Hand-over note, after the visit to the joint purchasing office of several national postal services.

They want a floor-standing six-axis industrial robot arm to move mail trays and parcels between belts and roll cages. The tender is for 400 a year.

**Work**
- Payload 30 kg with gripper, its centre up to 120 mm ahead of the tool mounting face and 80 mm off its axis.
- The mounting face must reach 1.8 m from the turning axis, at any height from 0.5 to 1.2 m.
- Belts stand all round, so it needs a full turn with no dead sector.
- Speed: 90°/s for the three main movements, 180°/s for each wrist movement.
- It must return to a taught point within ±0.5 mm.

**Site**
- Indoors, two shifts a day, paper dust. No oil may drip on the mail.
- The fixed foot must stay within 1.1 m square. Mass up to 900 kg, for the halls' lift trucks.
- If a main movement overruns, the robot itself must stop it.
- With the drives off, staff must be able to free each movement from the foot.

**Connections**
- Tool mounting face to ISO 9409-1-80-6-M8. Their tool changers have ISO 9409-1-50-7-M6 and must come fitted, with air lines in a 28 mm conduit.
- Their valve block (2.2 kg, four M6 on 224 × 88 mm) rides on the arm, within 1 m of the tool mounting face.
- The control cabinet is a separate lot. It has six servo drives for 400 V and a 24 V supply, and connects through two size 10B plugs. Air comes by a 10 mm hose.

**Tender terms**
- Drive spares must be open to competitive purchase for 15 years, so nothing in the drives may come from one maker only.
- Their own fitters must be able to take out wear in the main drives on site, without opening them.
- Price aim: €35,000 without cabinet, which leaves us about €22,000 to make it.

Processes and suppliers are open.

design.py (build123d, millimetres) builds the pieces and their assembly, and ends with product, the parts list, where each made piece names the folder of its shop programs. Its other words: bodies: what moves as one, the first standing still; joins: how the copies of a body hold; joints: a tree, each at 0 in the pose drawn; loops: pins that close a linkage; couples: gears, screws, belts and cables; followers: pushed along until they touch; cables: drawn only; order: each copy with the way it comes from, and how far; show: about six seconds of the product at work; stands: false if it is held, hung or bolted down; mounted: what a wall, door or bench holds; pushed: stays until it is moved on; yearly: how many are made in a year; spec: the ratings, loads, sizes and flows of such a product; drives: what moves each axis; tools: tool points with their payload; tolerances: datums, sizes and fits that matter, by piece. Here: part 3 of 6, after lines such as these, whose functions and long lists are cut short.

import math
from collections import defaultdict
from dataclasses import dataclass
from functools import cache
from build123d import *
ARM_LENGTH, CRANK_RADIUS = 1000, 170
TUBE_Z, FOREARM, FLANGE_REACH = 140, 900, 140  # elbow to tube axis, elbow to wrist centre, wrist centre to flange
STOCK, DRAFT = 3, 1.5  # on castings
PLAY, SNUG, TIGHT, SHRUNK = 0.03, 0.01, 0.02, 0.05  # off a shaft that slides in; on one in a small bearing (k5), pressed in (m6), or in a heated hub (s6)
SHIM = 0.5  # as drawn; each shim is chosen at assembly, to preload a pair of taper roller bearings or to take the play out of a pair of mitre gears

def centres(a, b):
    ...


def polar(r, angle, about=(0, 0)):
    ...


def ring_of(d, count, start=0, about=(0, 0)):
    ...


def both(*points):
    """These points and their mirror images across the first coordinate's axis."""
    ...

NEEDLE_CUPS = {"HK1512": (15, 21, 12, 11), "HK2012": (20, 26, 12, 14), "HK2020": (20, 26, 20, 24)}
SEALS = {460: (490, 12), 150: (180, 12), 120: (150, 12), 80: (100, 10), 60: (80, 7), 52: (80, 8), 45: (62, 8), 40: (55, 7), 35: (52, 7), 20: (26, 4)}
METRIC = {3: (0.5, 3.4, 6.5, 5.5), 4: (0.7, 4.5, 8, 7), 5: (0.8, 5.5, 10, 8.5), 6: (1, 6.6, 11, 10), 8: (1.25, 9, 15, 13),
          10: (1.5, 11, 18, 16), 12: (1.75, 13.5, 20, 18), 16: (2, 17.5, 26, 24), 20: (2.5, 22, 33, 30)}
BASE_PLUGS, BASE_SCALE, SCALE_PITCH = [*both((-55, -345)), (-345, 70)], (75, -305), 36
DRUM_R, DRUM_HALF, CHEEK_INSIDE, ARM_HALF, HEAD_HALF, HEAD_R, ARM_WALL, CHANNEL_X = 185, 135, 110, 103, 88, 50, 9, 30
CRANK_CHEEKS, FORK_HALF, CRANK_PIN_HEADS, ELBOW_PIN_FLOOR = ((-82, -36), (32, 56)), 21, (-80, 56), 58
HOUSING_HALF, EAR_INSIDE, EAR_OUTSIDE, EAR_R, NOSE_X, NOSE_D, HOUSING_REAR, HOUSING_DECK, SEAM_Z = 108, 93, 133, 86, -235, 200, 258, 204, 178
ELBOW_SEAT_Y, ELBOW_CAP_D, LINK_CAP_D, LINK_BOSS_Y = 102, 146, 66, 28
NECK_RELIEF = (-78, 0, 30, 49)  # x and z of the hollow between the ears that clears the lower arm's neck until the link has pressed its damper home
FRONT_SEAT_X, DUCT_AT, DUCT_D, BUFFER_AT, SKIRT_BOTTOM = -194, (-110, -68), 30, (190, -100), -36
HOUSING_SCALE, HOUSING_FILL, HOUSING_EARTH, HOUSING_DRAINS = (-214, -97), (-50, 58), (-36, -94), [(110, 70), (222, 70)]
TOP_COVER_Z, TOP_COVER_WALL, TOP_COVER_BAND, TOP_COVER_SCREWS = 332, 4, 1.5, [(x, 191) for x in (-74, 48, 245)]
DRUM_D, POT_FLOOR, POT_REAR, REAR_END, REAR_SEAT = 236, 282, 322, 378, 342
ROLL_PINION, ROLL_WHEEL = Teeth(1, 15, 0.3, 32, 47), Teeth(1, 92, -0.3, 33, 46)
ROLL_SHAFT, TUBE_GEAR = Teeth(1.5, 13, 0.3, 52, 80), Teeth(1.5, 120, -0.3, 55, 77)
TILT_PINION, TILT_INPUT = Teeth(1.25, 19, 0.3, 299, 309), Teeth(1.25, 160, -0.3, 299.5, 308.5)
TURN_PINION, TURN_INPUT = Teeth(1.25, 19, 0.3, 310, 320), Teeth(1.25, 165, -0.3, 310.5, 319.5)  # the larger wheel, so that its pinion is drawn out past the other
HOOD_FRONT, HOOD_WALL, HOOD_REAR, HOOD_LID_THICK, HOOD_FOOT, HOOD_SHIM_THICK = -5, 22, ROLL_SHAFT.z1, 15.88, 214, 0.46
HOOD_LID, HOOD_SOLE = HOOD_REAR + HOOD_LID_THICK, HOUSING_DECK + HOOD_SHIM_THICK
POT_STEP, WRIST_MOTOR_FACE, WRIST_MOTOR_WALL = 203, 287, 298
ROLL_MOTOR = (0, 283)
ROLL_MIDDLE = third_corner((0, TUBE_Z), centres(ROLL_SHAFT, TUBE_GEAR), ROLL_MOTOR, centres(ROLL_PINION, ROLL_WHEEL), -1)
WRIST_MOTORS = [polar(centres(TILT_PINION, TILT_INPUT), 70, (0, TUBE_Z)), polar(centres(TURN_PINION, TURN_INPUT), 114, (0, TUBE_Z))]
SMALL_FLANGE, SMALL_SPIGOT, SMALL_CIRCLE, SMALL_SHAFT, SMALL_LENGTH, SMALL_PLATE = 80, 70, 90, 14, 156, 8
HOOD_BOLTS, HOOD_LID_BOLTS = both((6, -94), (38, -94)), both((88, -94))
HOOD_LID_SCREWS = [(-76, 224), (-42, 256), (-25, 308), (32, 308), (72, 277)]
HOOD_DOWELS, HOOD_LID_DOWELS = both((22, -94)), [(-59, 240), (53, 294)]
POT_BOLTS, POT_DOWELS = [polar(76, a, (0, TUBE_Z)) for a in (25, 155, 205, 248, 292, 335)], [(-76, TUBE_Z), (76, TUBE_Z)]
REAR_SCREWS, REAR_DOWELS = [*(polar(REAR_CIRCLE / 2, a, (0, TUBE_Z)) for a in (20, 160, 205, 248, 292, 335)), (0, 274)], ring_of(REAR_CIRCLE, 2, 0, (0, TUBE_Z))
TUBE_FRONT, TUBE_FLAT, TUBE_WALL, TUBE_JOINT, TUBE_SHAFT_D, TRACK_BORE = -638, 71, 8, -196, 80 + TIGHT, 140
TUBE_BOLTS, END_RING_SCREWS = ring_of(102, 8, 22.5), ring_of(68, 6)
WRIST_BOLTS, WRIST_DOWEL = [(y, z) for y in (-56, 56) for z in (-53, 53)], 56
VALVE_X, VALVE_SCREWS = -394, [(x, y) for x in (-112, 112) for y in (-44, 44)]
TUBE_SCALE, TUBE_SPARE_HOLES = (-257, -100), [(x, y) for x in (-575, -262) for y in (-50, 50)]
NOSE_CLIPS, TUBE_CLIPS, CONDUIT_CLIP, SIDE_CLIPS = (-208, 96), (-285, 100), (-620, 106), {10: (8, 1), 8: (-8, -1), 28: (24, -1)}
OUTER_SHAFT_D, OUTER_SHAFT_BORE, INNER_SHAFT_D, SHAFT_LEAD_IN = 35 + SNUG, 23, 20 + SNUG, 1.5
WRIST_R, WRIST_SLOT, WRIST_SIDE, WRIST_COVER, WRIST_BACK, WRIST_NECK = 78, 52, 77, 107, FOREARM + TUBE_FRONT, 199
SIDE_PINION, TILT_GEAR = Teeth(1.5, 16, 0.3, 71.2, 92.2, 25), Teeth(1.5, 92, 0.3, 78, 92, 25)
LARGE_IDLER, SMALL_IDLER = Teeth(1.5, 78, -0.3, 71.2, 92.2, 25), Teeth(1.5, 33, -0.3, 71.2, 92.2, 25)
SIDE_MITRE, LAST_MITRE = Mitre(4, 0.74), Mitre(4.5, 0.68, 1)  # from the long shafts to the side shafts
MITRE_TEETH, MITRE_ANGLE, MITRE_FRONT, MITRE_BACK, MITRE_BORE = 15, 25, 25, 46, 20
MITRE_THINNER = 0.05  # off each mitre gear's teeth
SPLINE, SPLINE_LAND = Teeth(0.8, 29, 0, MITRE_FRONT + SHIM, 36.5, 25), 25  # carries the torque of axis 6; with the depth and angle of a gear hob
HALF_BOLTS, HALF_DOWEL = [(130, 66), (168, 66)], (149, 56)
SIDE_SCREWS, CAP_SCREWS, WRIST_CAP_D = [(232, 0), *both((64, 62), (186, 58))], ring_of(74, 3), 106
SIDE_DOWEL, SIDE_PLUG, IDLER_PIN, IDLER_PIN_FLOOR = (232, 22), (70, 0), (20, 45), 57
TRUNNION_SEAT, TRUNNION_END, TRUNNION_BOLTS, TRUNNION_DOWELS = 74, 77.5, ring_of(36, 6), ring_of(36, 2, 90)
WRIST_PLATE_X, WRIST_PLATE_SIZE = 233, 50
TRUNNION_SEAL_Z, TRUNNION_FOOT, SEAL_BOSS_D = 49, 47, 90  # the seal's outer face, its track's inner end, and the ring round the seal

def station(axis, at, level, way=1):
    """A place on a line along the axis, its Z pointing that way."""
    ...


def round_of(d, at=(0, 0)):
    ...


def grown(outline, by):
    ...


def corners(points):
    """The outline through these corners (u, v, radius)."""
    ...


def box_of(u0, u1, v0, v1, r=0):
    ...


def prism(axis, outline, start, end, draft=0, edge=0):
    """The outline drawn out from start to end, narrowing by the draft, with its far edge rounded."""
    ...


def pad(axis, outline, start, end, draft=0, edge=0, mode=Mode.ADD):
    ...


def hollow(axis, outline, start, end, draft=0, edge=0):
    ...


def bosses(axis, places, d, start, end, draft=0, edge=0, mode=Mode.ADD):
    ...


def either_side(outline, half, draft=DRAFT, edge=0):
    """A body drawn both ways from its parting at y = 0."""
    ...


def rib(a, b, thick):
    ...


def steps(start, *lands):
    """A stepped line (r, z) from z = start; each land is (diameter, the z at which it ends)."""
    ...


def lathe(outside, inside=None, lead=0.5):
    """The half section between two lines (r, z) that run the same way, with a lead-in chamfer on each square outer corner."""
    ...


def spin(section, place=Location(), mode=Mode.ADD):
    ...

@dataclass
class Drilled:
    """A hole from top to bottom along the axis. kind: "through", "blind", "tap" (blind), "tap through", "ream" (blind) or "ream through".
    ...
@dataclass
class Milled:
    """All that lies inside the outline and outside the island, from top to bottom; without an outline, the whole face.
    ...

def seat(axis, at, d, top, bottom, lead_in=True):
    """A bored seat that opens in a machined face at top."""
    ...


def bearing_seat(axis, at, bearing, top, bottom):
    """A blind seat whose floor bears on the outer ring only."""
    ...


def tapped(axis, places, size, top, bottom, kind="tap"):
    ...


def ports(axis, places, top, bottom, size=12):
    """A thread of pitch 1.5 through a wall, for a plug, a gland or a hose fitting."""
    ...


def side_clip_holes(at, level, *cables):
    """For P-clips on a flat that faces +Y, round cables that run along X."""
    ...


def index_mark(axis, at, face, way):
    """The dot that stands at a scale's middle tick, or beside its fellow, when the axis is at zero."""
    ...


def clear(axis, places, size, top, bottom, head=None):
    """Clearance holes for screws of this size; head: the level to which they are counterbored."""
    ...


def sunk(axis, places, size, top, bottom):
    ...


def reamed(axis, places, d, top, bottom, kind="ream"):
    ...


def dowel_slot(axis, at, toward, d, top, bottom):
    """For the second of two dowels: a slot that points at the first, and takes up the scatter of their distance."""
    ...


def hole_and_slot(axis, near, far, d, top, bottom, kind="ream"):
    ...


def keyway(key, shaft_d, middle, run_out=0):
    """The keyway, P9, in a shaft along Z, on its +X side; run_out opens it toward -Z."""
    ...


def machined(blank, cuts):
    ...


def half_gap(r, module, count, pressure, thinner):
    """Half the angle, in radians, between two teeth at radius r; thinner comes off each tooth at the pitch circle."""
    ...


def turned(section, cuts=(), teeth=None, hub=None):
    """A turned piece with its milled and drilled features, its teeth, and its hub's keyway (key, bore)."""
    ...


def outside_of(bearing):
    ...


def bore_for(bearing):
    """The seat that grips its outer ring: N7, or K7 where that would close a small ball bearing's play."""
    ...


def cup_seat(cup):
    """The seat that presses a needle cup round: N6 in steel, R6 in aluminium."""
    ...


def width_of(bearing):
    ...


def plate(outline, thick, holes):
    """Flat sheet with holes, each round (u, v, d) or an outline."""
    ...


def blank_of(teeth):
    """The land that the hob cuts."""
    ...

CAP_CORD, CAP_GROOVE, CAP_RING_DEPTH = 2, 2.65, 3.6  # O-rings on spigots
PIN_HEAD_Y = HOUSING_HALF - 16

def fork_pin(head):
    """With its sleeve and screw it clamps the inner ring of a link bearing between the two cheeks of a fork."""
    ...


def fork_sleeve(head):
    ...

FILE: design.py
CRANK_PIN, CRANK_SLEEVE, LINK_PIN, LINK_SLEEVE = fork_pin(CRANK_PIN_HEADS[0]), fork_sleeve(CRANK_PIN_HEADS[1]), fork_pin(-PIN_HEAD_Y), fork_sleeve(PIN_HEAD_Y)
LINK_PIN_CUTS = tapped("Z", [(0, 0)], 10, 40, 14)
ELBOW_CLAMP_Y = ELBOW_SEAT_Y + width_of("32008")
ELBOW_PIN = lathe(steps(ELBOW_PIN_FLOOR + SHIM, (40 - PLAY, HEAD_HALF + 2), (40, ELBOW_CLAMP_Y), (50, ELBOW_CLAMP_Y + 6)), steps(ELBOW_PIN_FLOOR + SHIM, (17.5, ELBOW_CLAMP_Y - 11), (26, ELBOW_CLAMP_Y + 6)))
ELBOW_CAP_SEAT, LINK_CAP_SEAT = 84, 46


def cap_spigot(face, seat_d):
    """It is pressed in, and its groove squeezes an O-ring by 22%."""
    near, far = (face - CAP_RING_DEPTH + s * CAP_GROOVE / 2 for s in (-1, 1))
    return steps(face - 8, (seat_d + 0.1, near), (seat_d - 1.55 * CAP_CORD, far), (seat_d + 0.1, face))


ELBOW_CAP = lathe([*cap_spigot(EAR_OUTSIDE, ELBOW_CAP_SEAT), *steps(EAR_OUTSIDE, (ELBOW_CAP_D, EAR_OUTSIDE + 6))], steps(EAR_OUTSIDE - 8, (74, EAR_OUTSIDE), (0, EAR_OUTSIDE + 6)), 1)
LINK_CAP = lathe([*cap_spigot(HOUSING_HALF, LINK_CAP_SEAT), *steps(HOUSING_HALF, (LINK_CAP_D, HOUSING_HALF + 3))], steps(HOUSING_HALF - 8, (36, HOUSING_HALF - 1), (0, HOUSING_HALF + 3)), 1)


def make_crank_pin():
    return turned(CRANK_PIN, LINK_PIN_CUTS)


def make_crank_sleeve():
    return turned(CRANK_SLEEVE)


def make_link_pin():
    return turned(LINK_PIN, LINK_PIN_CUTS)


def make_link_sleeve():
    return turned(LINK_SLEEVE)

def make_elbow_pin():
    return turned(ELBOW_PIN)


def make_elbow_cap():
    return turned(ELBOW_CAP)


def make_link_cap():
    return turned(LINK_CAP)


# ================================================================ upper arm
TUBE_AXIS, TOOLING_HOLES = (0, TUBE_Z), ring_of(116, 4, 45)


def across(*points):
    """These corners on the +y side, and their mirror images."""
    return corners([*points, *((-y, z, r) for y, z, r in points[::-1] if y)])


def housing_room():
    """The oil chamber round the tube shaft, and its window under the hood."""
    with BuildPart() as room:
        pad("X", across((97, 68, 60), (97, 165, 10), (80, 194, 8)), -78, HOUSING_REAR - 26)
        pad("X", across((72, 68, 60), (72, 194, 50)), FRONT_SEAT_X, -70)
        pad("X", round_of(140, TUBE_AXIS), FRONT_SEAT_X, -166)
        pad("X", round_of(TUBE_GEAR.tip_d + 6, TUBE_AXIS), TUBE_GEAR.z0 - 4, TUBE_GEAR.z1 + 3)
        pad("Z", box_of(TUBE_GEAR.z0 - 4, TUBE_GEAR.z1 + 3, -TUBE_GEAR.tip_d / 2 - 2, TUBE_GEAR.tip_d / 2 + 2, 5), TUBE_Z, 250)
        pad("Z", box_of(28, TUBE_GEAR.z0, -20, 72, 8), 180, 250)
        pad("X", round_of(outside_of("32924") - 16, TUBE_AXIS), NOSE_X - 20, FRONT_SEAT_X + 4)
        pad("X", round_of(outside_of("32924") - 6, TUBE_AXIS), NOSE_X - 20, FRONT_SEAT_X - STOCK)
        pad("X", round_of(100, TUBE_AXIS), 200, HOUSING_REAR + 20)
        hollow("Z", rib(DUCT_AT, (DUCT_AT[0], -110), 42), 0, 250)
    return room.part


@cache
def housing_casting():
    room = housing_room()
    with BuildPart() as housing:
        with BuildPart():  # the ears
            either_side([(0, 0, EAR_R + 2), (78, TUBE_Z + 10, 12), (-142, TUBE_Z + 10, 12)], EAR_OUTSIDE + STOCK, 1, 8)
            pad("X", across((150, -100, 0), (150, 55, 0), (HOUSING_HALF - 2, TUBE_Z, 0), (90, TUBE_Z + 4, 0)), -200, 200, mode=Mode.INTERSECT)
        either_side(corners([(40, SKIRT_BOTTOM - 2, 0), (282, SKIRT_BOTTOM - 2, 24), (298, 64, 8), (250, 130, 8), (40, 130, 8)]), HOUSING_HALF, 1, 5)
        hollow("Y", box_of(-250, 320, -120, 170), -EAR_INSIDE, EAR_INSIDE)
        for s in (-1, 1):
            pad("Y", [(CRANK_RADIUS, 0, 28), (CRANK_RADIUS, 60, 22)], s * (EAR_INSIDE + 1), s * LINK_BOSS_Y)
        bosses("Y", HOUSING_DRAINS, 26, EAR_INSIDE + 1, 50)
        pad("X", across((HOUSING_HALF, 45, 70), (HOUSING_HALF, SEAM_Z - 2, 0), (104.3, SEAM_Z - 1, 0), (103.3, HOUSING_DECK + 2, 0), (0, HOUSING_DECK + 5, 0)), -88, HOUSING_REAR + STOCK)
        spin([(0, NOSE_X - STOCK), (NOSE_D / 2, NOSE_X - STOCK), (NOSE_D / 2, -190), (103, -87), (0, -87)], station("X", TUBE_AXIS, 0))
        hollow("Y", corners([(-146, HOUSING_DECK + 5, 6), (-80, HOUSING_DECK + 5, 0), (-80, 260, 0), (-160, 260, 0)]), -110, 110)
        with BuildPart():  # the flare into the rear drum, with flats that fit the vise
            spin([(0, 222), (HOUSING_HALF - 2, 222), (DRUM_D / 2 - 1, HOUSING_REAR), (DRUM_D / 2 - 1, HOUSING_REAR + STOCK), (0, HOUSING_REAR + STOCK)], station("X", TUBE_AXIS, 0))
            add(prism("Y", box_of(200, 280, 45, SEAM_Z - 2), -111, 111), mode=Mode.INTERSECT)
        pad("Z", rib(DUCT_AT, (DUCT_AT[0], -74), 42), 50, HOUSING_DECK + 2)
        pad("X", round_of(TUBE_GEAR.tip_d + 22, TUBE_AXIS), TUBE_GEAR.z0 - 10, TUBE_GEAR.z1 + 11)
        hollow("Y", box_of(20, 120, HOUSING_DECK + 2, 260), -110, 110)
        hollow("Y", round_of(2 * HEAD_R + 14), -EAR_INSIDE, EAR_INSIDE)
        hollow("Y", box_of(*NECK_RELIEF, 6), -EAR_INSIDE, EAR_INSIDE)
        hollow("Z", round_of(DUCT_D, DUCT_AT), HOUSING_DECK + 6, 40)
        for s in (-1, 1):  # for the heads of the fixture's screws, under the elbow caps
            bosses("Y", TOOLING_HOLES, 16, s * (EAR_OUTSIDE + STOCK), s * (EAR_OUTSIDE - 6), 5, mode=Mode.SUBTRACT)
        add(room, mode=Mode.SUBTRACT)
    return housing.part


HOUSING_SCALE_SCREWS = [(HOUSING_SCALE[0], TUBE_Z + s * SCALE_PITCH / 2) for s in (-1, 1)]
HOUSING_CUTS = [
    Milled("Z", HOUSING_DECK + 6, HOUSING_DECK, box_of(-140, HOUSING_REAR + 20, -125, 125, 12)),
    *tapped("Z", [*HOOD_BOLTS, *HOOD_LID_BOLTS, HOUSING_EARTH], 6, HOUSING_DECK, HOUSING_DECK - 13), *ports("Z", [HOUSING_FILL], HOUSING_DECK, 194),
    *reamed("Z", HOOD_DOWELS, 6, HOUSING_DECK, HOUSING_DECK - 10),
    Milled("X", NOSE_X - STOCK, NOSE_X), seat("X", TUBE_AXIS, SEALS[150][0], NOSE_X, NOSE_X + SEALS[150][1]), seat("X", TUBE_AXIS, bore_for("32924"), NOSE_X + SEALS[150][1], FRONT_SEAT_X),
    Milled("X", 302, HOUSING_REAR, [(*TUBE_AXIS, DRUM_D / 2 + 2), (100, 205, 14), (-100, 205, 14)]),
    *tapped("X", POT_BOLTS, 8, HOUSING_REAR, HOUSING_REAR - 18), *reamed("X", POT_DOWELS, 8, HOUSING_REAR, HOUSING_REAR - 10),
    *(cut for s in (-1, 1) for cut in (
        Milled("Y", s * (EAR_OUTSIDE + STOCK), s * EAR_OUTSIDE), seat("Y", (0, 0), ELBOW_CAP_SEAT, s * EAR_OUTSIDE, s * (EAR_OUTSIDE - 10)),
        seat("Y", (0, 0), bore_for("32008"), s * (EAR_OUTSIDE - 10), s * ELBOW_SEAT_Y), seat("Y", (0, 0), SEALS[40][0], s * ELBOW_SEAT_Y, s * (EAR_INSIDE - 1)),
        seat("Y", (CRANK_RADIUS, 0), LINK_CAP_SEAT, s * HOUSING_HALF, s * PIN_HEAD_Y), seat("Y", (CRANK_RADIUS, 0), 30, s * PIN_HEAD_Y, s * (LINK_BOSS_Y - 1)), *clear("Y", TOOLING_HOLES, 6, s * (EAR_OUTSIDE - 6), s * EAR_INSIDE),
        *tapped("Y", TOP_COVER_SCREWS, 5, s * 104.3, s * 94))),
    *(hole for at in HOUSING_DRAINS for hole in (Drilled("Y", at, HOUSING_HALF, 40, 10.5, "blind"), Drilled("Y", at, HOUSING_HALF, HOUSING_HALF - 13, 12, "tap", fine=1.5))),
    Milled("Y", -NOSE_D / 2 - 1, HOUSING_SCALE[1], box_of(-246, -196, TUBE_Z - 40, TUBE_Z + 40, 10)), *tapped("Y", HOUSING_SCALE_SCREWS, 4, HOUSING_SCALE[1], HOUSING_SCALE[1] + 6),
    Milled("Y", -HOUSING_HALF, 1 - EAR_INSIDE, box_of(BUFFER_AT[0] - 22, BUFFER_AT[0] + 22, SKIRT_BOTTOM - 24, SKIRT_BOTTOM + 1, 10)),
    *tapped("Z", [BUFFER_AT], 6, SKIRT_BOTTOM + 1, SKIRT_BOTTOM + 13), index_mark("Y", (0, -ELBOW_CAP_D / 2 - 3), -EAR_OUTSIDE, -1),
    Milled("Y", NOSE_D / 2 + 1, NOSE_CLIPS[1], box_of(NOSE_CLIPS[0] - 12, NOSE_CLIPS[0] + 12, TUBE_Z - 44, TUBE_Z + 44, 10)), *side_clip_holes(NOSE_CLIPS, TUBE_Z, 10, 8),
]


def make_rear_housing():
    return machined(housing_casting(), HOUSING_CUTS)


TOP_COVER_PLAN = corners(both((-178, -52, 40), (-115, -109, 60), (340, -109, 22)))


def top_cover_body(inset, bottom=SEAM_Z):
    with BuildPart() as body:
        pad("Z", grown(TOP_COVER_PLAN, (SEAM_Z - bottom) * math.tan(math.radians(2)) - inset), bottom, TOP_COVER_Z - inset, 2, 8 - inset)
        roof = across((130, 150, 0), (130, 283 - 1.3 * inset, 0), (40, 362 - 1.3 * inset, 0))
        pad("X", roof, -250, 400, mode=Mode.INTERSECT)
        with BuildPart():  # the bulge for the motor of axis 4
            pad("X", [(0, 272, 44 - inset), (0, 215, 47 - inset)], -150, -210)
            pad("Z", box_of(-192 + inset, -100, -80, 80, 10), bottom, 330, 2, mode=Mode.INTERSECT)
    return body.part


@cache
def top_cover_casting():
    outside, inside = top_cover_body(0), top_cover_body(TOP_COVER_WALL, SEAM_Z - 1)
    with BuildPart() as cover:
        add(outside)
        pad("Z", grown(TOP_COVER_PLAN, TOP_COVER_BAND), SEAM_Z, HOUSING_DECK - 4, 2)  # the band that carries the screws
        add(inside, mode=Mode.SUBTRACT)
        hollow("X", round_of(209, TUBE_AXIS), -220, -98)
        hollow("X", round_of(DRUM_D + 3, TUBE_AXIS), HOUSING_REAR - 2, 350)
        hollow("X", box_of(-120, 120, SEAM_Z - 1, HOUSING_DECK - 4), HOUSING_REAR - 2, 350)
    return cover.part


TOP_COVER_HOLES = [Drilled("Y", at, s * (109 + TOP_COVER_BAND), s * 104, METRIC[5][1], head=(11, s * 107.8)) for s in (-1, 1) for at in TOP_COVER_SCREWS]


def make_top_cover():
    return machined(top_cover_casting(), TOP_COVER_HOLES)


# ---------------------------------------------------------------- axis 4
HOOD_SECTION = [(-86, HOUSING_DECK, 0), (86, HOUSING_DECK, 0), (86, 286, 14), (42, 324, 8), (-42, 324, 8), (-42, 275, 10), (-86, 236, 10)]
HOOD_ROOM = corners([(-78, 190, 0), (76, 190, 0), (76, 267, 30), (14, 300, 8), (-14, 300, 8), (-20, 252, 14), (-62, 218, 20)])
ROLL_MOTOR_BOLTS = ring_of(SMALL_CIRCLE, 4, 45, ROLL_MOTOR)


@cache
def hood_casting():
    with BuildPart() as hood:
        pad("X", corners([(y, z - 5 * (z == HOUSING_DECK), r or 4) for y, z, r in HOOD_SECTION]), HOOD_REAR + STOCK, HOOD_FRONT - STOCK, 1)
        pad("X", box_of(-102.5, 102.5, HOUSING_DECK - 4, HOOD_FOOT + 4, 4), HOOD_REAR + STOCK, HOOD_FRONT - STOCK, 1)
        hollow("X", HOOD_ROOM, HOOD_REAR + STOCK, HOOD_WALL, 1)
    return hood.part


HOOD_HOLES = clear("Z", HOOD_BOLTS, 6, HOOD_FOOT + 5, HOOD_SOLE, head=HOOD_FOOT)
HOOD_CUTS = [
    Milled("Z", HOUSING_DECK - 6, HOOD_SOLE), Milled("X", HOOD_REAR + STOCK, HOOD_REAR), *bearing_seat("X", ROLL_MIDDLE, "16101", HOOD_WALL, HOOD_WALL - width_of("16101")),
    *tapped("X", HOOD_LID_SCREWS, 5, HOOD_REAR, HOOD_REAR - 12), *reamed("X", HOOD_LID_DOWELS, 5, HOOD_REAR, HOOD_REAR - 8),
    Milled("X", HOOD_FRONT - STOCK, HOOD_FRONT), seat("X", ROLL_MOTOR, SMALL_SPIGOT + PLAY, HOOD_FRONT, HOOD_FRONT + 3.5), Drilled("X", ROLL_MOTOR, HOOD_FRONT + 3.5, HOOD_WALL, 25),
    *tapped("X", ROLL_MOTOR_BOLTS, 5, HOOD_FRONT, HOOD_FRONT + 14), *HOOD_HOLES, *hole_and_slot("Z", *HOOD_DOWELS, 6, HOOD_SOLE, HOOD_FOOT + 5, "ream through"),
]


def make_hood():
    return machined(hood_casting(), HOOD_CUTS)


HOOD_LID_PLAN = corners([(-102, HOUSING_DECK - 1.5, 0), (102, HOUSING_DECK - 1.5, 0), (102, HOOD_FOOT, 0), (86, HOOD_FOOT, 1), *HOOD_SECTION[2:], (-86, HOOD_FOOT, 1), (-102, HOOD_FOOT, 0)])
HOOD_LID_HOLES = clear("X", HOOD_LID_SCREWS, 5, HOOD_LID, HOOD_REAR, head=HOOD_LID - 5.5)
HOOD_LID_FEET = clear("Z", HOOD_LID_BOLTS, 6, HOOD_FOOT, HOOD_SOLE)
HOOD_LID_CUTS = [Milled("Z", HOUSING_DECK - 1.5, HOOD_SOLE), *bearing_seat("X", ROLL_MIDDLE, "NJ202", HOOD_REAR, HOOD_REAR + width_of("NJ202")), *HOOD_LID_HOLES, *HOOD_LID_FEET,
                 *hole_and_slot("X", *HOOD_LID_DOWELS, 5, HOOD_REAR, HOOD_REAR + 9)]


def make_hood_lid():
    return machined(prism("X", HOOD_LID_PLAN, HOOD_REAR, HOOD_LID), HOOD_LID_CUTS)


# It is cut from the sheet, 0.3 to 0.61 thick, with which the roll shaft's mesh has 0.03 of play at its tightest place.
HOOD_SHIM = box_of(HOOD_FRONT, HOOD_LID, -102, 102, 3), HOOD_SHIM_THICK, [
    box_of(HOOD_WALL + 2, HOOD_REAR, -78, 76, 3), *((*at, METRIC[6][1]) for at in (*HOOD_BOLTS, *HOOD_LID_BOLTS, *HOOD_DOWELS))]


def make_hood_shim():
    return plate(*HOOD_SHIM)


SMALL_SHOULDER, ROLL_PIN, ROLL_MOTOR_END = 4, 13, 19.5  # from the motor's face
ROLL_HUB, ROLL_PIN_X = HOOD_FRONT + SMALL_SHOULDER, HOOD_FRONT + ROLL_PIN
ROLL_PINION_SECTION = lathe(steps(ROLL_HUB, (22, ROLL_HUB + 19), (12.6, ROLL_PINION.z0), blank_of(ROLL_PINION)), steps(ROLL_HUB, (SMALL_SHAFT, HOOD_FRONT + ROLL_MOTOR_END + 1), (0, ROLL_PINION.z1)), 0.3)
ROLL_PINION_CUTS = reamed("X", [(0, ROLL_PIN_X)], 4, 11, -11, "ream through")


def make_roll_pinion():
    return turned(ROLL_PINION_SECTION, ROLL_PINION_CUTS, ROLL_PINION)


ROLL_SHAFT_SECTION = lathe(steps(HOOD_WALL - 7, (12 + SNUG, HOOD_WALL), (15 + TIGHT + SNUG, ROLL_SHAFT.z0), blank_of(ROLL_SHAFT), (15 + SNUG, HOOD_REAR + width_of("NJ202") - 0.5)), lead=0.3)
ROLL_KEY = "5x5x16", 15, ROLL_SHAFT.z0 - 10


def make_roll_shaft():
    return turned(ROLL_SHAFT_SECTION, [keyway(*ROLL_KEY)], ROLL_SHAFT)


ROLL_WHEEL_SECTION = lathe(steps(ROLL_WHEEL.z0, blank_of(ROLL_WHEEL), (28, ROLL_SHAFT.z0)), steps(ROLL_WHEEL.z0, (15, ROLL_SHAFT.z0)), 0.3)


def make_roll_wheel():
    return turned(ROLL_WHEEL_SECTION, (), ROLL_WHEEL, ROLL_KEY[:2])


# The gear lies 3 low in its room until the chamfers of its bore and of the shaft pick it up; its keyway is seen and turned through the deck's window.
TUBE_KEY, TUBE_GEAR_BORE = ("22x14x22", TUBE_SHAFT_D, (TUBE_GEAR.z0 + TUBE_GEAR.z1) / 2 + 1), TUBE_SHAFT_D + PLAY
TUBE_GEAR_SECTION = lathe(steps(TUBE_GEAR.z0, blank_of(TUBE_GEAR), (104, TUBE_GEAR.z1 + 2)), [(TUBE_GEAR_BORE / 2 + 1.5, TUBE_GEAR.z0), *steps(TUBE_GEAR.z0 + 1.5, (TUBE_GEAR_BORE, TUBE_GEAR.z1 + 2))])


def make_tube_gear():
    return turned(TUBE_GEAR_SECTION, (), TUBE_GEAR, TUBE_KEY[:2])


REAR_BEARING_X = POT_FLOOR - width_of("32916")
TUBE_SHAFT_END, REAR_SEAL_X = POT_FLOOR - 0.3, POT_FLOOR - width_of("61907") - SEALS[35][1] - 1
TUBE_SHAFT = lathe([*steps(TUBE_JOINT - 5, (70 - PLAY, TUBE_JOINT), (118, TUBE_JOINT + 14), (88, TUBE_GEAR.z0), (TUBE_SHAFT_D, TUBE_SHAFT_END - 2.5)), (TUBE_SHAFT_D / 2 - 2.5, TUBE_SHAFT_END)],
                   steps(TUBE_JOINT - 5, (50, REAR_SEAL_X), (SEALS[35][0], POT_FLOOR - width_of("61907")), (bore_for("61907"), TUBE_SHAFT_END)))
TUBE_SHAFT_HOLES = clear("Z", TUBE_BOLTS, 8, TUBE_JOINT, TUBE_JOINT + 14)
TUBE_SHAFT_CUTS = [keyway(*TUBE_KEY), *TUBE_SHAFT_HOLES, *tapped("Z", END_RING_SCREWS, 5, TUBE_SHAFT_END, TUBE_SHAFT_END - 13)]


def make_tube_shaft():
    return turned(TUBE_SHAFT, TUBE_SHAFT_CUTS)


# The sleeve is faced to length at assembly, to preload the tube's bearings. The end ring seats on the outer shaft's bearing, and clamps cone, sleeve and gear through a shim.
SLEEVE_BORE = 81
SPACER_SLEEVE = lathe(steps(TUBE_GEAR.z1 + 2, (88, REAR_BEARING_X)), steps(TUBE_GEAR.z1 + 2, (SLEEVE_BORE, REAR_BEARING_X)))
END_RING = lathe(steps(POT_FLOOR, (80, POT_FLOOR + SHIM), (90, POT_FLOOR + 5)), steps(POT_FLOOR, (51, POT_FLOOR + 5)))
END_RING_HOLES = sunk("Z", END_RING_SCREWS, 5, POT_FLOOR + 5, POT_FLOOR)


def make_spacer_sleeve():
    return turned(SPACER_SLEEVE)


def make_end_ring():
    return turned(END_RING, END_RING_HOLES)


# ---------------------------------------------------------------- the rear drum, with the first stage of axes 5 and 6
WRIST_MOTOR_BOLTS = [at for motor in WRIST_MOTORS for at in ring_of(SMALL_CIRCLE, 4, 45, motor)]
POT_HEAD, POT_ROOM = box_of(-92, 92, 180, 288, 12), round_of(TURN_INPUT.tip_d + 4, TUBE_AXIS)


@cache
def gear_pot_casting():
    with BuildPart() as pot:
        pad("X", round_of(DRUM_D, TUBE_AXIS), POT_REAR + STOCK, HOUSING_REAR - STOCK, 1)
        pad("X", POT_HEAD, POT_REAR + STOCK, HOUSING_REAR - STOCK, 1)
        hollow("X", box_of(-130, 130, POT_STEP + STOCK, 320), HOUSING_REAR - STOCK, WRIST_MOTOR_FACE - STOCK, 1)  # under the top cover
        with BuildPart(mode=Mode.SUBTRACT):
            pad("X", POT_ROOM, POT_REAR + STOCK, POT_FLOOR, 1)
            hollow("X", box_of(-130, 130, POT_STEP - 10, 320), POT_FLOOR, WRIST_MOTOR_WALL, 1)  # the motors' wall
            pad("X", round_of(outside_of("32916") + 6, TUBE_AXIS), WRIST_MOTOR_WALL, POT_FLOOR, 1)
            for motor in WRIST_MOTORS:
                pad("X", [(*motor, 20), (motor[0] / 2, motor[1] - 40, 34)], POT_REAR + STOCK, WRIST_MOTOR_WALL, 1)
        hollow("X", round_of(98, TUBE_AXIS), POT_FLOOR, HOUSING_REAR - STOCK, 2)
    return pot.part


POT_HOLES = clear("X", POT_BOLTS, 8, POT_FLOOR, HOUSING_REAR, head=POT_FLOOR - 9)
GEAR_POT_CUTS = [
    Milled("X", POT_REAR + STOCK, POT_REAR), seat("X", TUBE_AXIS, bore_for("32916"), POT_FLOOR, REAR_BEARING_X), *POT_HOLES, *tapped("X", REAR_SCREWS, 5, POT_REAR, POT_REAR - 13),
    *reamed("X", REAR_DOWELS, 5, POT_REAR, POT_REAR - 9), Milled("X", HOUSING_REAR - STOCK, HOUSING_REAR), *hole_and_slot("X", *POT_DOWELS, 8, HOUSING_REAR, HOUSING_REAR + 12),
    Milled("X", HOUSING_REAR, WRIST_MOTOR_FACE, box_of(-125, 125, POT_STEP, 305, 12)),
    *(cut for at in WRIST_MOTORS for cut in (seat("X", at, SMALL_SPIGOT + PLAY, WRIST_MOTOR_FACE, WRIST_MOTOR_FACE + 3.5), Milled("X", WRIST_MOTOR_FACE + 3.5, WRIST_MOTOR_WALL + 1, round_of(32, at)))),
    *(Drilled("X", at, WRIST_MOTOR_FACE, WRIST_MOTOR_WALL, 5, "tap through" if math.dist(at, TUBE_AXIS) < TURN_INPUT.tip_d / 2 else "tap") for at in WRIST_MOTOR_BOLTS),
]


def make_gear_pot():
    return machined(gear_pot_casting(), GEAR_POT_CUTS)


@cache
def rear_cover_casting():
    with BuildPart() as cover:
        pad("X", round_of(DRUM_D, TUBE_AXIS), POT_REAR - STOCK, REAR_END - 14, 2, 3)
        pad("X", round_of(DRUM_D - 12, TUBE_AXIS), REAR_END - 16, REAR_END, 30, 8)
        pad("X", POT_HEAD, POT_REAR - STOCK, POT_REAR + 7, 3)
        with BuildPart(mode=Mode.SUBTRACT):
            pad("X", round_of(202, TUBE_AXIS), POT_REAR - STOCK, REAR_END - 7, 3, 12)
            hollow("X", round_of(60, TUBE_AXIS), REAR_END, REAR_SEAT - width_of("61904"), 3)
            for angle in (45, 135):
                hollow("X", rib(polar(110, angle, TUBE_AXIS), polar(-110, angle, TUBE_AXIS), 11), REAR_END, 342, 3)
    return cover.part


REAR_COVER_HOLES = [*clear("X", REAR_SCREWS[:-1], 5, REAR_END, POT_REAR, head=POT_REAR + 39), *clear("X", REAR_SCREWS[-1:], 5, POT_REAR + 7, POT_REAR, head=POT_REAR + 3)]
REAR_COVER_CUTS = [Milled("X", POT_REAR - STOCK, POT_REAR), seat("X", TUBE_AXIS, bore_for("61904"), REAR_SEAT - width_of("61904"), REAR_SEAT),
                   Milled("X", REAR_SEAT, REAR_SEAT + 2, round_of(30, TUBE_AXIS)), *hole_and_slot("X", *REAR_DOWELS, 5, POT_REAR, POT_REAR + 8), *REAR_COVER_HOLES]


def make_rear_cover():
    return machined(rear_cover_casting(), REAR_COVER_CUTS)


# The pinions of motors 5 and 6 go on hot and are pinned.
WRIST_PIN, WRIST_MOTOR_END, WRIST_PINION_HUB, WRIST_PINION_BORE = 8, 21.5, 21, SMALL_SHAFT - TIGHT
WRIST_PINION_CUTS = reamed("X", [(0, WRIST_MOTOR_FACE + WRIST_PIN)], 4, WRIST_PINION_HUB / 2, -WRIST_PINION_HUB / 2, "ream through")


def wrist_pinion_section(teeth):
    start = WRIST_MOTOR_FACE + SMALL_SHOULDER
    return lathe(steps(start, (WRIST_PINION_HUB, teeth.z0), blank_of(teeth)), steps(start, (WRIST_PINION_BORE, teeth.z1)), 0.3)


TILT_INPUT_SECTION = lathe(steps(POT_FLOOR, (43, POT_FLOOR + 6), (56, TILT_INPUT.z0), blank_of(TILT_INPUT)), steps(POT_FLOOR, (OUTER_SHAFT_D + PLAY, TILT_INPUT.z1)))
TILT_INPUT_KEY = "6x6x16", OUTER_SHAFT_D, POT_FLOOR + 14
TURN_INPUT_PIN, TURN_INPUT_END = POT_REAR + 4, POT_REAR + 10  # clear of the rear bearing: the shaft is located in the wrist
TURN_INPUT_SECTION = lathe(steps(TURN_INPUT.z0, blank_of(TURN_INPUT), (34, TURN_INPUT_END)), steps(TURN_INPUT.z0, (INNER_SHAFT_D + PLAY, TURN_INPUT_END)), 0.3)
TILT_INPUT_CUTS = [Drilled("Z", at, TILT_INPUT.z1, TILT_INPUT.z0, 40) for at in ring_of(128, 6, 30)]
TURN_INPUT_CUTS = [*(Drilled("Z", at, TURN_INPUT.z0, TURN_INPUT.z1, 40) for at in ring_of(128, 6, 30)), *reamed("X", [(0, TURN_INPUT_PIN)], 6, 17, -17, "ream through")]
THRUST_WASHER = round_of(44), 1.21, [(0, 0, 20.6)]  # it leaves 0.8 between the input gears: the aluminium tube grows more than the inner shaft


def make_thrust_washer():
    return plate(*THRUST_WASHER)


def make_wrist_pinion():
    return turned(wrist_pinion_section(TILT_PINION), WRIST_PINION_CUTS, TILT_PINION)


def make_turn_pinion():
    return turned(wrist_pinion_section(TURN_PINION), WRIST_PINION_CUTS, TURN_PINION)


def make_tilt_input_gear():
    return turned(TILT_INPUT_SECTION, TILT_INPUT_CUTS, TILT_INPUT, TILT_INPUT_KEY[:2])


def make_turn_input_gear():
    return turned(TURN_INPUT_SECTION, TURN_INPUT_CUTS, TURN_INPUT)


# ---------------------------------------------------------------- tube and its two drive shafts
def idler_x(idler):
    return centres(TILT_GEAR, idler)


def apex_x(idler):
    """Where the mitre gears of the side with this idler meet, behind the wrist centre."""
    return idler_x(idler) + centres(idler, SIDE_PINION)


def tube_body(inset, x0, x1):
    with BuildPart() as body:
        spin([(0, x0), (96 - inset, x0), (99 - inset, x1), (0, x1)], station("X", (0, 0), 0))
        pad("Y", box_of(x0 - 1, x1 + 1, inset - TUBE_FLAT, TUBE_FLAT - inset), -110, 110, mode=Mode.INTERSECT)
        fillet([e for e in body.edges() if e.bounding_box().size.X > 100 and abs(abs(e.center().Z) - TUBE_FLAT + inset) < 0.1], 30 - inset)
    return body.part


TUBE_BACK, TUBE_COLLAR, TUBE_PADS = NOSE_X - 2, FRONT_SEAT_X - width_of("32924"), (TUBE_SCALE, TUBE_CLIPS, CONDUIT_CLIP)


@cache
def tube_casting():
    outside, inside = tube_body(0, TUBE_FRONT - STOCK, TUBE_BACK - 12), tube_body(TUBE_WALL, TUBE_FRONT + 30, TUBE_BACK - 22)
    with BuildPart() as tube:
        add(outside)
        spin([(0, TUBE_BACK - 30), (TUBE_FLAT - 2, TUBE_BACK - 30), (NOSE_D / 2, TUBE_BACK - 12), (NOSE_D / 2, TUBE_BACK + STOCK), (TRACK_BORE / 2 + STOCK, TUBE_BACK + STOCK),
              (TRACK_BORE / 2 + STOCK, TUBE_COLLAR + STOCK), (63, TUBE_COLLAR + STOCK), (63, TUBE_JOINT + STOCK), (0, TUBE_JOINT + STOCK)], station("X", (0, 0), 0))
        for x, y in TUBE_PADS:
            add([prism("Z", box_of(x - 14, x + 14, 0, y + math.copysign(STOCK, y), 3), 0, side * 30, DRAFT, 2) for side in (-1, 1)])
        add(inside, mode=Mode.SUBTRACT)
        bosses("Z", [(VALVE_X + x, y) for x, y in VALVE_SCREWS], 20, TUBE_FLAT - 2, TUBE_FLAT - 20)
        hollow("X", round_of(64), TUBE_FRONT - STOCK, TUBE_JOINT + STOCK)
        hollow("X", round_of(118), TUBE_BACK - 24, TUBE_COLLAR - 4, 8, 6)
    return tube.part


FRONT_BEARING_X, TUBE_DOWELS = TUBE_FRONT + SEALS[52][1], [(s * WRIST_DOWEL, 0) for s in (-1, 1)]
TUBE_CUTS = [
    Milled("X", TUBE_FRONT - STOCK, TUBE_FRONT), seat("X", (0, 0), SEALS[52][0], TUBE_FRONT, FRONT_BEARING_X), seat("X", (0, 0), bore_for("6009"), FRONT_BEARING_X, FRONT_BEARING_X + width_of("6009")),
    *tapped("X", [at[::-1] for at in WRIST_BOLTS], 10, TUBE_FRONT, TUBE_FRONT + 22), *reamed("X", TUBE_DOWELS, 8, TUBE_FRONT, TUBE_FRONT + 12),
    Milled("X", TUBE_JOINT + STOCK, TUBE_JOINT), Milled("X", TUBE_JOINT, TUBE_COLLAR, round_of(190), round_of(120 + 2 * TIGHT), fit=True), Milled("X", TUBE_COLLAR, TUBE_BACK, round_of(230), round_of(TRACK_BORE + 0.1), fit=True),
    seat("X", (0, 0), 70, TUBE_JOINT, TUBE_JOINT - 7), *tapped("X", TUBE_BOLTS, 8, TUBE_JOINT, TUBE_JOINT - 19),
    *tapped("Z", [(VALVE_X + x, y) for x, y in VALVE_SCREWS], 6, TUBE_FLAT, TUBE_FLAT - 12), *tapped("Z", TUBE_SPARE_HOLES, 6, TUBE_FLAT, TUBE_FLAT - 4),
    *(Milled("Y", y + math.copysign(STOCK, y), y, box_of(x - 18, x + 18, -44, 44, 10)) for x, y in TUBE_PADS),
    *tapped("Y", [(TUBE_SCALE[0], s * SCALE_PITCH / 2) for s in (-1, 1)], 4, TUBE_SCALE[1], TUBE_SCALE[1] + 6), *side_clip_holes(TUBE_CLIPS, 0, 10, 8), *side_clip_holes(CONDUIT_CLIP, 0, 28),
]


def make_tube():
    return machined(tube_casting(), TUBE_CUTS)


SEAL_TRACK = lathe(steps(TUBE_BACK, (150, TUBE_COLLAR)), steps(TUBE_BACK, (TRACK_BORE, TUBE_COLLAR)))


def make_seal_track():
    """A hard ring on the tube, on which the front seal runs."""
    return turned(SEAL_TRACK)


# One shaft is tube, the other bar, both cut to length, chamfered and ground
OUTER_APEX, INNER_APEX = apex_x(LARGE_IDLER) - FOREARM, apex_x(SMALL_IDLER) - FOREARM
OUTER_SOCKET, OUTER_PIN, OUTER_END, INNER_PIN, INNER_END = 70, 96, 112, 43, 52  # from the mitre gears' apex
INNER_BEARING = 10.5  # from its apex to the bearing in front of the inner mitre gear
OUTER_SHAFT_ENDS, INNER_SHAFT_ENDS = (OUTER_APEX + OUTER_SOCKET, TILT_INPUT.z1 - 0.5), (INNER_APEX + INNER_BEARING + 0.5, REAR_SEAT - 0.5)
OUTER_SHAFT_CUTS = [keyway(*TILT_INPUT_KEY), *reamed("X", [(0, OUTER_APEX + OUTER_PIN)], 8, OUTER_SHAFT_D / 2, -OUTER_SHAFT_D / 2, "ream through")]
INNER_SHAFT_CUTS = [*reamed("X", [(0, INNER_APEX + INNER_PIN), (0, TURN_INPUT_PIN)], 6, INNER_SHAFT_D / 2, -INNER_SHAFT_D / 2, "ream through"), *tapped("Z", [(0, 0)], 6, INNER_SHAFT_ENDS[0], INNER_SHAFT_ENDS[0] + 14)]


def long_shaft(d, bore, start, end):
    return lathe([(d / 2 - SHAFT_LEAD_IN, start), *steps(start + SHAFT_LEAD_IN, (d, end - SHAFT_LEAD_IN)), (d / 2 - SHAFT_LEAD_IN, end)], steps(start, (bore, end)), 0)


def make_outer_shaft():
    return turned(long_shaft(OUTER_SHAFT_D, OUTER_SHAFT_BORE, *OUTER_SHAFT_ENDS), OUTER_SHAFT_CUTS)

def make_inner_shaft():
    return turned(long_shaft(INNER_SHAFT_D, 0, *INNER_SHAFT_ENDS), INNER_SHAFT_CUTS)


# ================================================================ wrist
# Mitre gears: the apex is the origin and the hub lies toward +Z. Straight teeth with round roots, for a ball mill
def on_back_cone(mitre, height):
    """(r, z) at this height above the pitch circle."""
    return mitre.pitch_r + height / math.sqrt(2), mitre.pitch_r - height / math.sqrt(2)


def mitre_flank(mitre, count=6):
    """Half a gap on the back cone, as (across, height) from the top of its round root to beyond the tips."""
    virtual, points = mitre.pitch_r * math.sqrt(2), []
    for k in range(count + 1):
        r = virtual - 0.8 * mitre.addendum + (1.8 * mitre.addendum + 0.6) * k / count
        angle = half_gap(r, mitre.module, MITRE_TEETH * math.sqrt(2), math.radians(MITRE_ANGLE), MITRE_THINNER)
        points.append((r * math.sin(angle), r * math.cos(angle) - virtual))
    return points


def mitre_root(mitre):
    """Height of the centre, and radius, of the arc that joins a gap's flanks."""
    across_gap, height = mitre_flank(mitre)[0]
    radius = across_gap / math.cos(math.radians(18))
    return height + radius * math.sin(math.radians(18)), radius


def mitre_section(mitre, hub, bore, nose=()):
    """hub, bore: their lands; nose: the line that ends the hub."""
    (tip_r, tip_z), (heel_r, heel_z) = on_back_cone(mitre, mitre.addendum), (mitre.pitch_r - mitre.module, mitre.pitch_r + mitre.module)
    recess, crown = tip_r * mitre.toe - (MITRE_FRONT - tip_z * mitre.toe), tip_r - mitre.crown
    return lathe([(recess, MITRE_FRONT), (tip_r * mitre.toe, tip_z * mitre.toe), (crown, tip_z * crown / tip_r), (crown, tip_z + mitre.crown), (heel_r, heel_z), *steps(heel_z, *hub), *nose],
                 steps(MITRE_FRONT, *bore))


def mitre_gear(mitre, section, cuts=(), hub=None):
    blank, (centre, radius), flank = turned(section, cuts, hub=hub), mitre_root(mitre), mitre_flank(mitre)
    ends = []
    for size in (mitre.toe - 0.06, 1.08):
        at = lambda across_gap, height: Vector(on_back_cone(mitre, height)[0], across_gap, on_back_cone(mitre, height)[1]) * size
        sides = [[at(s * a, h) for a, h in flank] for s in (1, -1)]
        ends.append(Wire([Edge.make_spline(sides[0][::-1]), Edge.make_three_point_arc(sides[0][0], at(0, centre - radius), sides[1][0]),
                          Edge.make_spline(sides[1]), Edge.make_line(sides[1][-1], sides[0][-1])]))
    with BuildPart() as gear:
        add(blank)
        with PolarLocations(0, MITRE_TEETH, 180 / MITRE_TEETH):
            add(Solid.make_loft(ends, ruled=True), mode=Mode.SUBTRACT)
    return gear.part


MITRE_KEY = "6x6x20", MITRE_BORE, (MITRE_FRONT + 0.5 + MITRE_BACK) / 2
BUSH_D, BUSH_LENGTH = SEALS[20][0], 20
MITRE_SECTION = mitre_section(SIDE_MITRE, [(34, MITRE_BACK)], [(MITRE_BORE - SNUG, MITRE_BACK)])
SPLINE_BORE = SPLINE.pitch_d - 1.5 * SPLINE.module
SPLINED_MITRE_SECTION = mitre_section(LAST_MITRE, [(36, MITRE_BACK)], [(SPLINE_BORE, SPLINE.z1 - 0.5), (SPLINE_LAND + PLAY, MITRE_BACK)])
OUTER_SHOULDER = FRONT_BEARING_X - OUTER_APEX
OUTER_MITRE_SECTION = mitre_section(SIDE_MITRE, [(52, OUTER_SHOULDER - 2.5)], [(BUSH_D - TIGHT, MITRE_FRONT + BUSH_LENGTH + SEALS[20][1]), (OUTER_SHAFT_BORE, OUTER_SOCKET), (OUTER_SHAFT_D + PLAY, OUTER_END)],
                                    [(25, OUTER_SHOULDER), *steps(OUTER_SHOULDER, (45 + TIGHT, OUTER_END))])
OUTER_MITRE_CUTS = reamed("X", [(0, OUTER_PIN)], 8, 22.5, -22.5, "ream through")
INNER_MITRE_SECTION = mitre_section(SIDE_MITRE, [(30, INNER_END)], [(INNER_SHAFT_D + PLAY, INNER_END)])
INNER_MITRE_CUTS = reamed("X", [(0, INNER_PIN)], 6, 15, -15, "ream through")


def make_mitre_gear():
    return mitre_gear(SIDE_MITRE, MITRE_SECTION, hub=MITRE_KEY[:2])


def spline_hole():
    """The corners of the hole that takes the spline."""
    radii, flank = [SPLINE_BORE / 2 - 0.1, SPLINE.pitch_d / 2, SPLINE.tip_d / 2 + 0.1], lambda r: 180 / SPLINE.count - math.degrees(half_gap(r, SPLINE.module, SPLINE.count, math.radians(SPLINE.pressure), 0))
    return [polar(r, 360 * k / SPLINE.count + side * flank(r)) for k in range(SPLINE.count) for side in (-1, 1) for r in radii[::-side]]


def make_splined_mitre_gear():
    blank = mitre_gear(LAST_MITRE, SPLINED_MITRE_SECTION)
    with BuildPart() as gear:
        add(blank)
        hollow("Z", [(*at, 0) for at in spline_hole()], MITRE_FRONT, SPLINE.z1)
    return gear.part


def make_outer_mitre_gear():
    return mitre_gear(SIDE_MITRE, OUTER_MITRE_SECTION, OUTER_MITRE_CUTS)


def make_inner_mitre_gear():
    return mitre_gear(SIDE_MITRE, INNER_MITRE_SECTION, INNER_MITRE_CUTS)


# The inner shaft's front bearing stands on the floor of the tilt half
SUPPORT_FLOOR, SUPPORT_THICK, SUPPORT_FEET, SUPPORT_DOWELS = 43.5, 9.53, (-19, 19), (-8, 8)
SUPPORT_X = apex_x(SMALL_IDLER) + INNER_BEARING - 1
SUPPORT_MIDDLE = SUPPORT_X + SUPPORT_THICK / 2
SHAFT_SUPPORT_PLAN = [(0, 0, 19.5), (SUPPORT_FLOOR + 1.5, -26, 0), (SUPPORT_FLOOR + 1.5, 26, 0)]
SHAFT_SUPPORT_CUTS = [Milled("X", SUPPORT_FLOOR + 1.5, SUPPORT_FLOOR), *tapped("X", [(y, SUPPORT_THICK / 2) for y in SUPPORT_FEET], 5, SUPPORT_FLOOR, SUPPORT_FLOOR - 13),
                      *reamed("X", [(y, SUPPORT_THICK / 2) for y in SUPPORT_DOWELS], 4, SUPPORT_FLOOR, SUPPORT_FLOOR - 7),
                      seat("Z", (0, 0), bore_for("61804"), 0, 1 + width_of("61804")), Milled("Z", 1 + width_of("61804"), SUPPORT_THICK + 0.5, round_of(29))]
MITRE_SPACER = lathe(steps(INNER_BEARING + width_of("61804"), (24, MITRE_FRONT)), steps(INNER_BEARING + width_of("61804"), (INNER_SHAFT_D + PLAY, MITRE_FRONT)), 0.3)


def make_shaft_support():
    return machined(prism("Z", SHAFT_SUPPORT_PLAN, 0, SUPPORT_THICK), SHAFT_SUPPORT_CUTS)


def make_mitre_spacer():
    return turned(MITRE_SPACER)


def wrist_side(neck_half, end):
    """The wrist seen from the side, back to its neck."""
    return [(0, 0, WRIST_R), *corners([(0, -WRIST_R, 0), (WRIST_NECK, -WRIST_R, 12), (WRIST_NECK + 3, -neck_half, 8), (end, -neck_half, 12), (end, neck_half, 12),
                                       (WRIST_NECK + 3, neck_half, 8), (WRIST_NECK, WRIST_R, 12), (0, WRIST_R, 0)])[1:-1]]


@cache
def wrist_half_casting():
    with BuildPart() as half:
        pad("Z", [(0, 0, WRIST_R), (WRIST_BACK - 1, 6 - WRIST_R, 6), (WRIST_BACK - 1, WRIST_R - 6, 6)], WRIST_SIDE + STOCK, -STOCK, 1)
        hollow("Z", corners(both((-110, -100, 0), (122, -100, 0), (80, -30, 30))), -STOCK, WRIST_SLOT - STOCK, 1)
        pad("Z", round_of(SEAL_BOSS_D + 2 * STOCK), WRIST_SLOT, TRUNNION_SEAL_Z - STOCK, 1)
        hollow("Z", box_of(94, 240, -38, 38, 16), -STOCK, 42, 2, 5)  # room for the mitre gears
        hollow("Z", box_of(220, 290, -30, 30, 4), -STOCK, 29, 2)
    return half.part


HALF_HOLES = clear("Z", HALF_BOLTS, 8, WRIST_SIDE, 0, head=44)
WRIST_FLANGE_X, SIDE_BEARING_Z = WRIST_BACK - 16, MITRE_BACK + SHIM
SIDE_COLLAR, IDLER_FOOT = SIDE_BEARING_Z + width_of("3904"), LARGE_IDLER.z0 - 1
SUPPORT_SCREWS = clear("Z", [(SUPPORT_MIDDLE, y) for y in SUPPORT_FEET], 5, WRIST_SIDE, SUPPORT_FLOOR, head=SUPPORT_FLOOR + 20)
SUPPORT_SEAT = [Milled("Z", 40, SUPPORT_FLOOR, box_of(SUPPORT_MIDDLE - 12, SUPPORT_MIDDLE + 12, -30, 30, 7)), *SUPPORT_SCREWS, *reamed("Z", [(SUPPORT_MIDDLE, y) for y in SUPPORT_DOWELS], 4, SUPPORT_FLOOR, SUPPORT_FLOOR + 6)]


def half_flange_holes():
    return [Drilled("X", (y, z), WRIST_BACK, WRIST_FLANGE_X, METRIC[10][1]) for y, z in WRIST_BOLTS if z > 0]


def wrist_half_cuts(idler):
    apex, (seal_d, seal_width) = (apex_x(idler), 0), SEALS[60]
    tube = box_of(-TUBE_FLAT, TUBE_FLAT, -40, WRIST_SIDE + 8, 22)
    return [
        Milled("Z", -STOCK, 0), Milled("Z", TRUNNION_SEAL_Z - STOCK, TRUNNION_SEAL_Z, round_of(SEAL_BOSS_D + 20)),
        Milled("Z", WRIST_SLOT - STOCK, WRIST_SLOT, corners(both((-110, -100, 10), (120.5, -100, 10), (78.5, -30, 30))), round_of(SEAL_BOSS_D)),
        seat("Z", (0, 0), seal_d, TRUNNION_SEAL_Z, TRUNNION_SEAL_Z + seal_width), seat("Z", (0, 0), bore_for("32910"), TRUNNION_SEAL_Z + seal_width, TRUNNION_SEAT),
        seat("Z", apex, bore_for("3904"), 42, SIDE_COLLAR),
        *tapped("Z", [(x, -y) for x, y in HALF_BOLTS], 8, 0, 19), *(reamed("Z", both(HALF_DOWEL), 6, 0, 9) if idler == LARGE_IDLER else hole_and_slot("Z", *both(HALF_DOWEL), 6, 0, 9)),
        Milled("Z", WRIST_SIDE + STOCK, WRIST_SIDE), Milled("Z", WRIST_SIDE, TRUNNION_SEAT - 1, round_of(64)), Milled("Z", WRIST_SIDE, SIDE_COLLAR - 1, round_of(31, apex)),
        *(Milled("Z", WRIST_SIDE, 40, box_of(WRIST_NECK, WRIST_FLANGE_X, s * 42, s * 100, 7)) for s in (-1, 1)),
        Milled("Z", WRIST_SIDE, IDLER_FOOT - 0.2, round_of(idler.tip_d + 3, (idler_x(idler), 0))), *reamed("Z", [(idler_x(idler), 0)], IDLER_PIN[0], IDLER_FOOT - 0.2, IDLER_PIN_FLOOR),
        *HALF_HOLES, *tapped("Z", SIDE_SCREWS, 5, WRIST_SIDE, WRIST_SIDE - 12), *reamed("Z", [SIDE_DOWEL], 6, WRIST_SIDE, WRIST_SIDE - 8), *(SUPPORT_SEAT if idler == LARGE_IDLER else []),
        Milled("X", WRIST_BACK + 6, WRIST_BACK), Milled("X", WRIST_BACK, WRIST_NECK + 2, box_of(-115, 115, -15, 125, 12), tube), *half_flange_holes(),
        *reamed("X", [(0, WRIST_DOWEL)], 8, WRIST_BACK, WRIST_BACK - 10), index_mark("Y", (0, WRIST_SLOT + 4), WRIST_R - 0.5, 1),
    ]


def make_tilt_half():
    return machined(wrist_half_casting(), wrist_half_cuts(LARGE_IDLER))


def make_turn_half():
    return machined(wrist_half_casting(), wrist_half_cuts(SMALL_IDLER))


WRIST_PLATE = box_of(*(s * WRIST_PLATE_SIZE / 2 for s in (-1, 1, -1, 1)), 3), 1.52, []


def make_wrist_plate():
    return plate(*WRIST_PLATE)


SIDE_ROOM = [(0, 0, TILT_GEAR.tip_d / 2 + 2)], [(idler_x(LARGE_IDLER), 0, LARGE_IDLER.tip_d / 2 + 2), (apex_x(LARGE_IDLER), 0, SIDE_PINION.tip_d / 2 + 2)]
SIDE_CEILING = LARGE_IDLER.z1 + 0.3


@cache
def wrist_cover_casting():
    with BuildPart() as cover:
        pad("Z", wrist_side(42, WRIST_FLANGE_X + 4), WRIST_SIDE - STOCK, WRIST_COVER, 3, 10)
        for room in (*SIDE_ROOM, rib((40, 0), (100, 0), 42)):
            hollow("Z", grown(room, -2), WRIST_SIDE - STOCK, SIDE_CEILING - 2, 3)
    return cover.part


WRIST_COVER_HOLES = clear("Z", SIDE_SCREWS, 5, WRIST_COVER, WRIST_SIDE, head=WRIST_SIDE + 11)
SIDE_JOURNAL_END = SIDE_CEILING + NEEDLE_CUPS["HK1512"][2]


def wrist_cover_cuts(idler):
    """The idler's pin and one dowel locate the cover, which bears the outer ends of that pin and of the side shaft."""
    return [
        Milled("Z", WRIST_SIDE - STOCK, WRIST_SIDE), *(Milled("Z", WRIST_SIDE, SIDE_CEILING, room) for room in SIDE_ROOM),
        seat("Z", (apex_x(idler), 0), cup_seat("HK1512"), SIDE_CEILING, SIDE_JOURNAL_END), seat("Z", (idler_x(idler), 0), IDLER_PIN[0] + TIGHT + SNUG, SIDE_CEILING, IDLER_PIN_FLOOR + IDLER_PIN[1] + 0.5),
        dowel_slot("Z", SIDE_DOWEL, (idler_x(idler), 0), 6, WRIST_SIDE, WRIST_SIDE + 9),
        Milled("Z", WRIST_COVER, WRIST_COVER - 2, round_of(WRIST_CAP_D + 2)), seat("Z", (0, 0), 56, WRIST_COVER - 2, SIDE_CEILING - 1),
        *WRIST_COVER_HOLES, *tapped("Z", CAP_SCREWS, 5, WRIST_COVER - 2, SIDE_CEILING, "tap through"), *ports("Z", [SIDE_PLUG], WRIST_COVER, SIDE_CEILING),
    ]


def make_wrist_cover():
    return machined(wrist_cover_casting(), wrist_cover_cuts(LARGE_IDLER))


def make_turn_cover():
    return machined(wrist_cover_casting(), wrist_cover_cuts(SMALL_IDLER))


CAP_BEARING_Z, CAP_TOP = SIDE_CEILING + 0.5, WRIST_COVER + 3
CAP_JOURNAL_END = CAP_BEARING_Z + NEEDLE_CUPS["HK2012"][2]
WRIST_CAP = lathe(steps(CAP_BEARING_Z, (56 - PLAY, WRIST_COVER - 2), (WRIST_CAP_D, CAP_TOP)), steps(CAP_BEARING_Z, (cup_seat("HK2012"), CAP_JOURNAL_END), (22, CAP_JOURNAL_END + 1), (0, CAP_TOP)))
WRIST_CAP_HOLES = sunk("Z", CAP_SCREWS, 5, CAP_TOP, WRIST_COVER - 2)


def make_wrist_cap():
    return turned(WRIST_CAP, WRIST_CAP_HOLES)


# ---------------------------------------------------------------- the spur trains in the wrist's sides
SIDE_SHAFT = lathe(steps(MITRE_FRONT + 0.5, (MITRE_BORE + SNUG, SIDE_COLLAR), (24, SIDE_COLLAR + 2), (20.5, SIDE_PINION.z0), blank_of(SIDE_PINION), (NEEDLE_CUPS["HK1512"][0] - SNUG, SIDE_JOURNAL_END - 0.5)))
SIDE_SHAFT_CUTS = [keyway(*MITRE_KEY, run_out=6), *tapped("Z", [(0, 0)], 6, MITRE_FRONT + 0.5, MITRE_FRONT + 15)]


def make_side_shaft():
    return turned(SIDE_SHAFT, SIDE_SHAFT_CUTS, SIDE_PINION)


IDLER_BORE = cup_seat("HK2020")


def idler_section(teeth):
    return lathe(steps(IDLER_FOOT, (34, teeth.z0), blank_of(teeth)), steps(IDLER_FOOT, (IDLER_BORE, teeth.z1)))


def make_large_idler():
    return turned(idler_section(LARGE_IDLER), (), LARGE_IDLER)


def make_small_idler():
    return turned(idler_section(SMALL_IDLER), (), SMALL_IDLER)


TILT_GEAR_SECTION = lathe(steps(TRUNNION_END - 4, (20 - PLAY, TRUNNION_END), (50, TILT_GEAR.z0), blank_of(TILT_GEAR)))
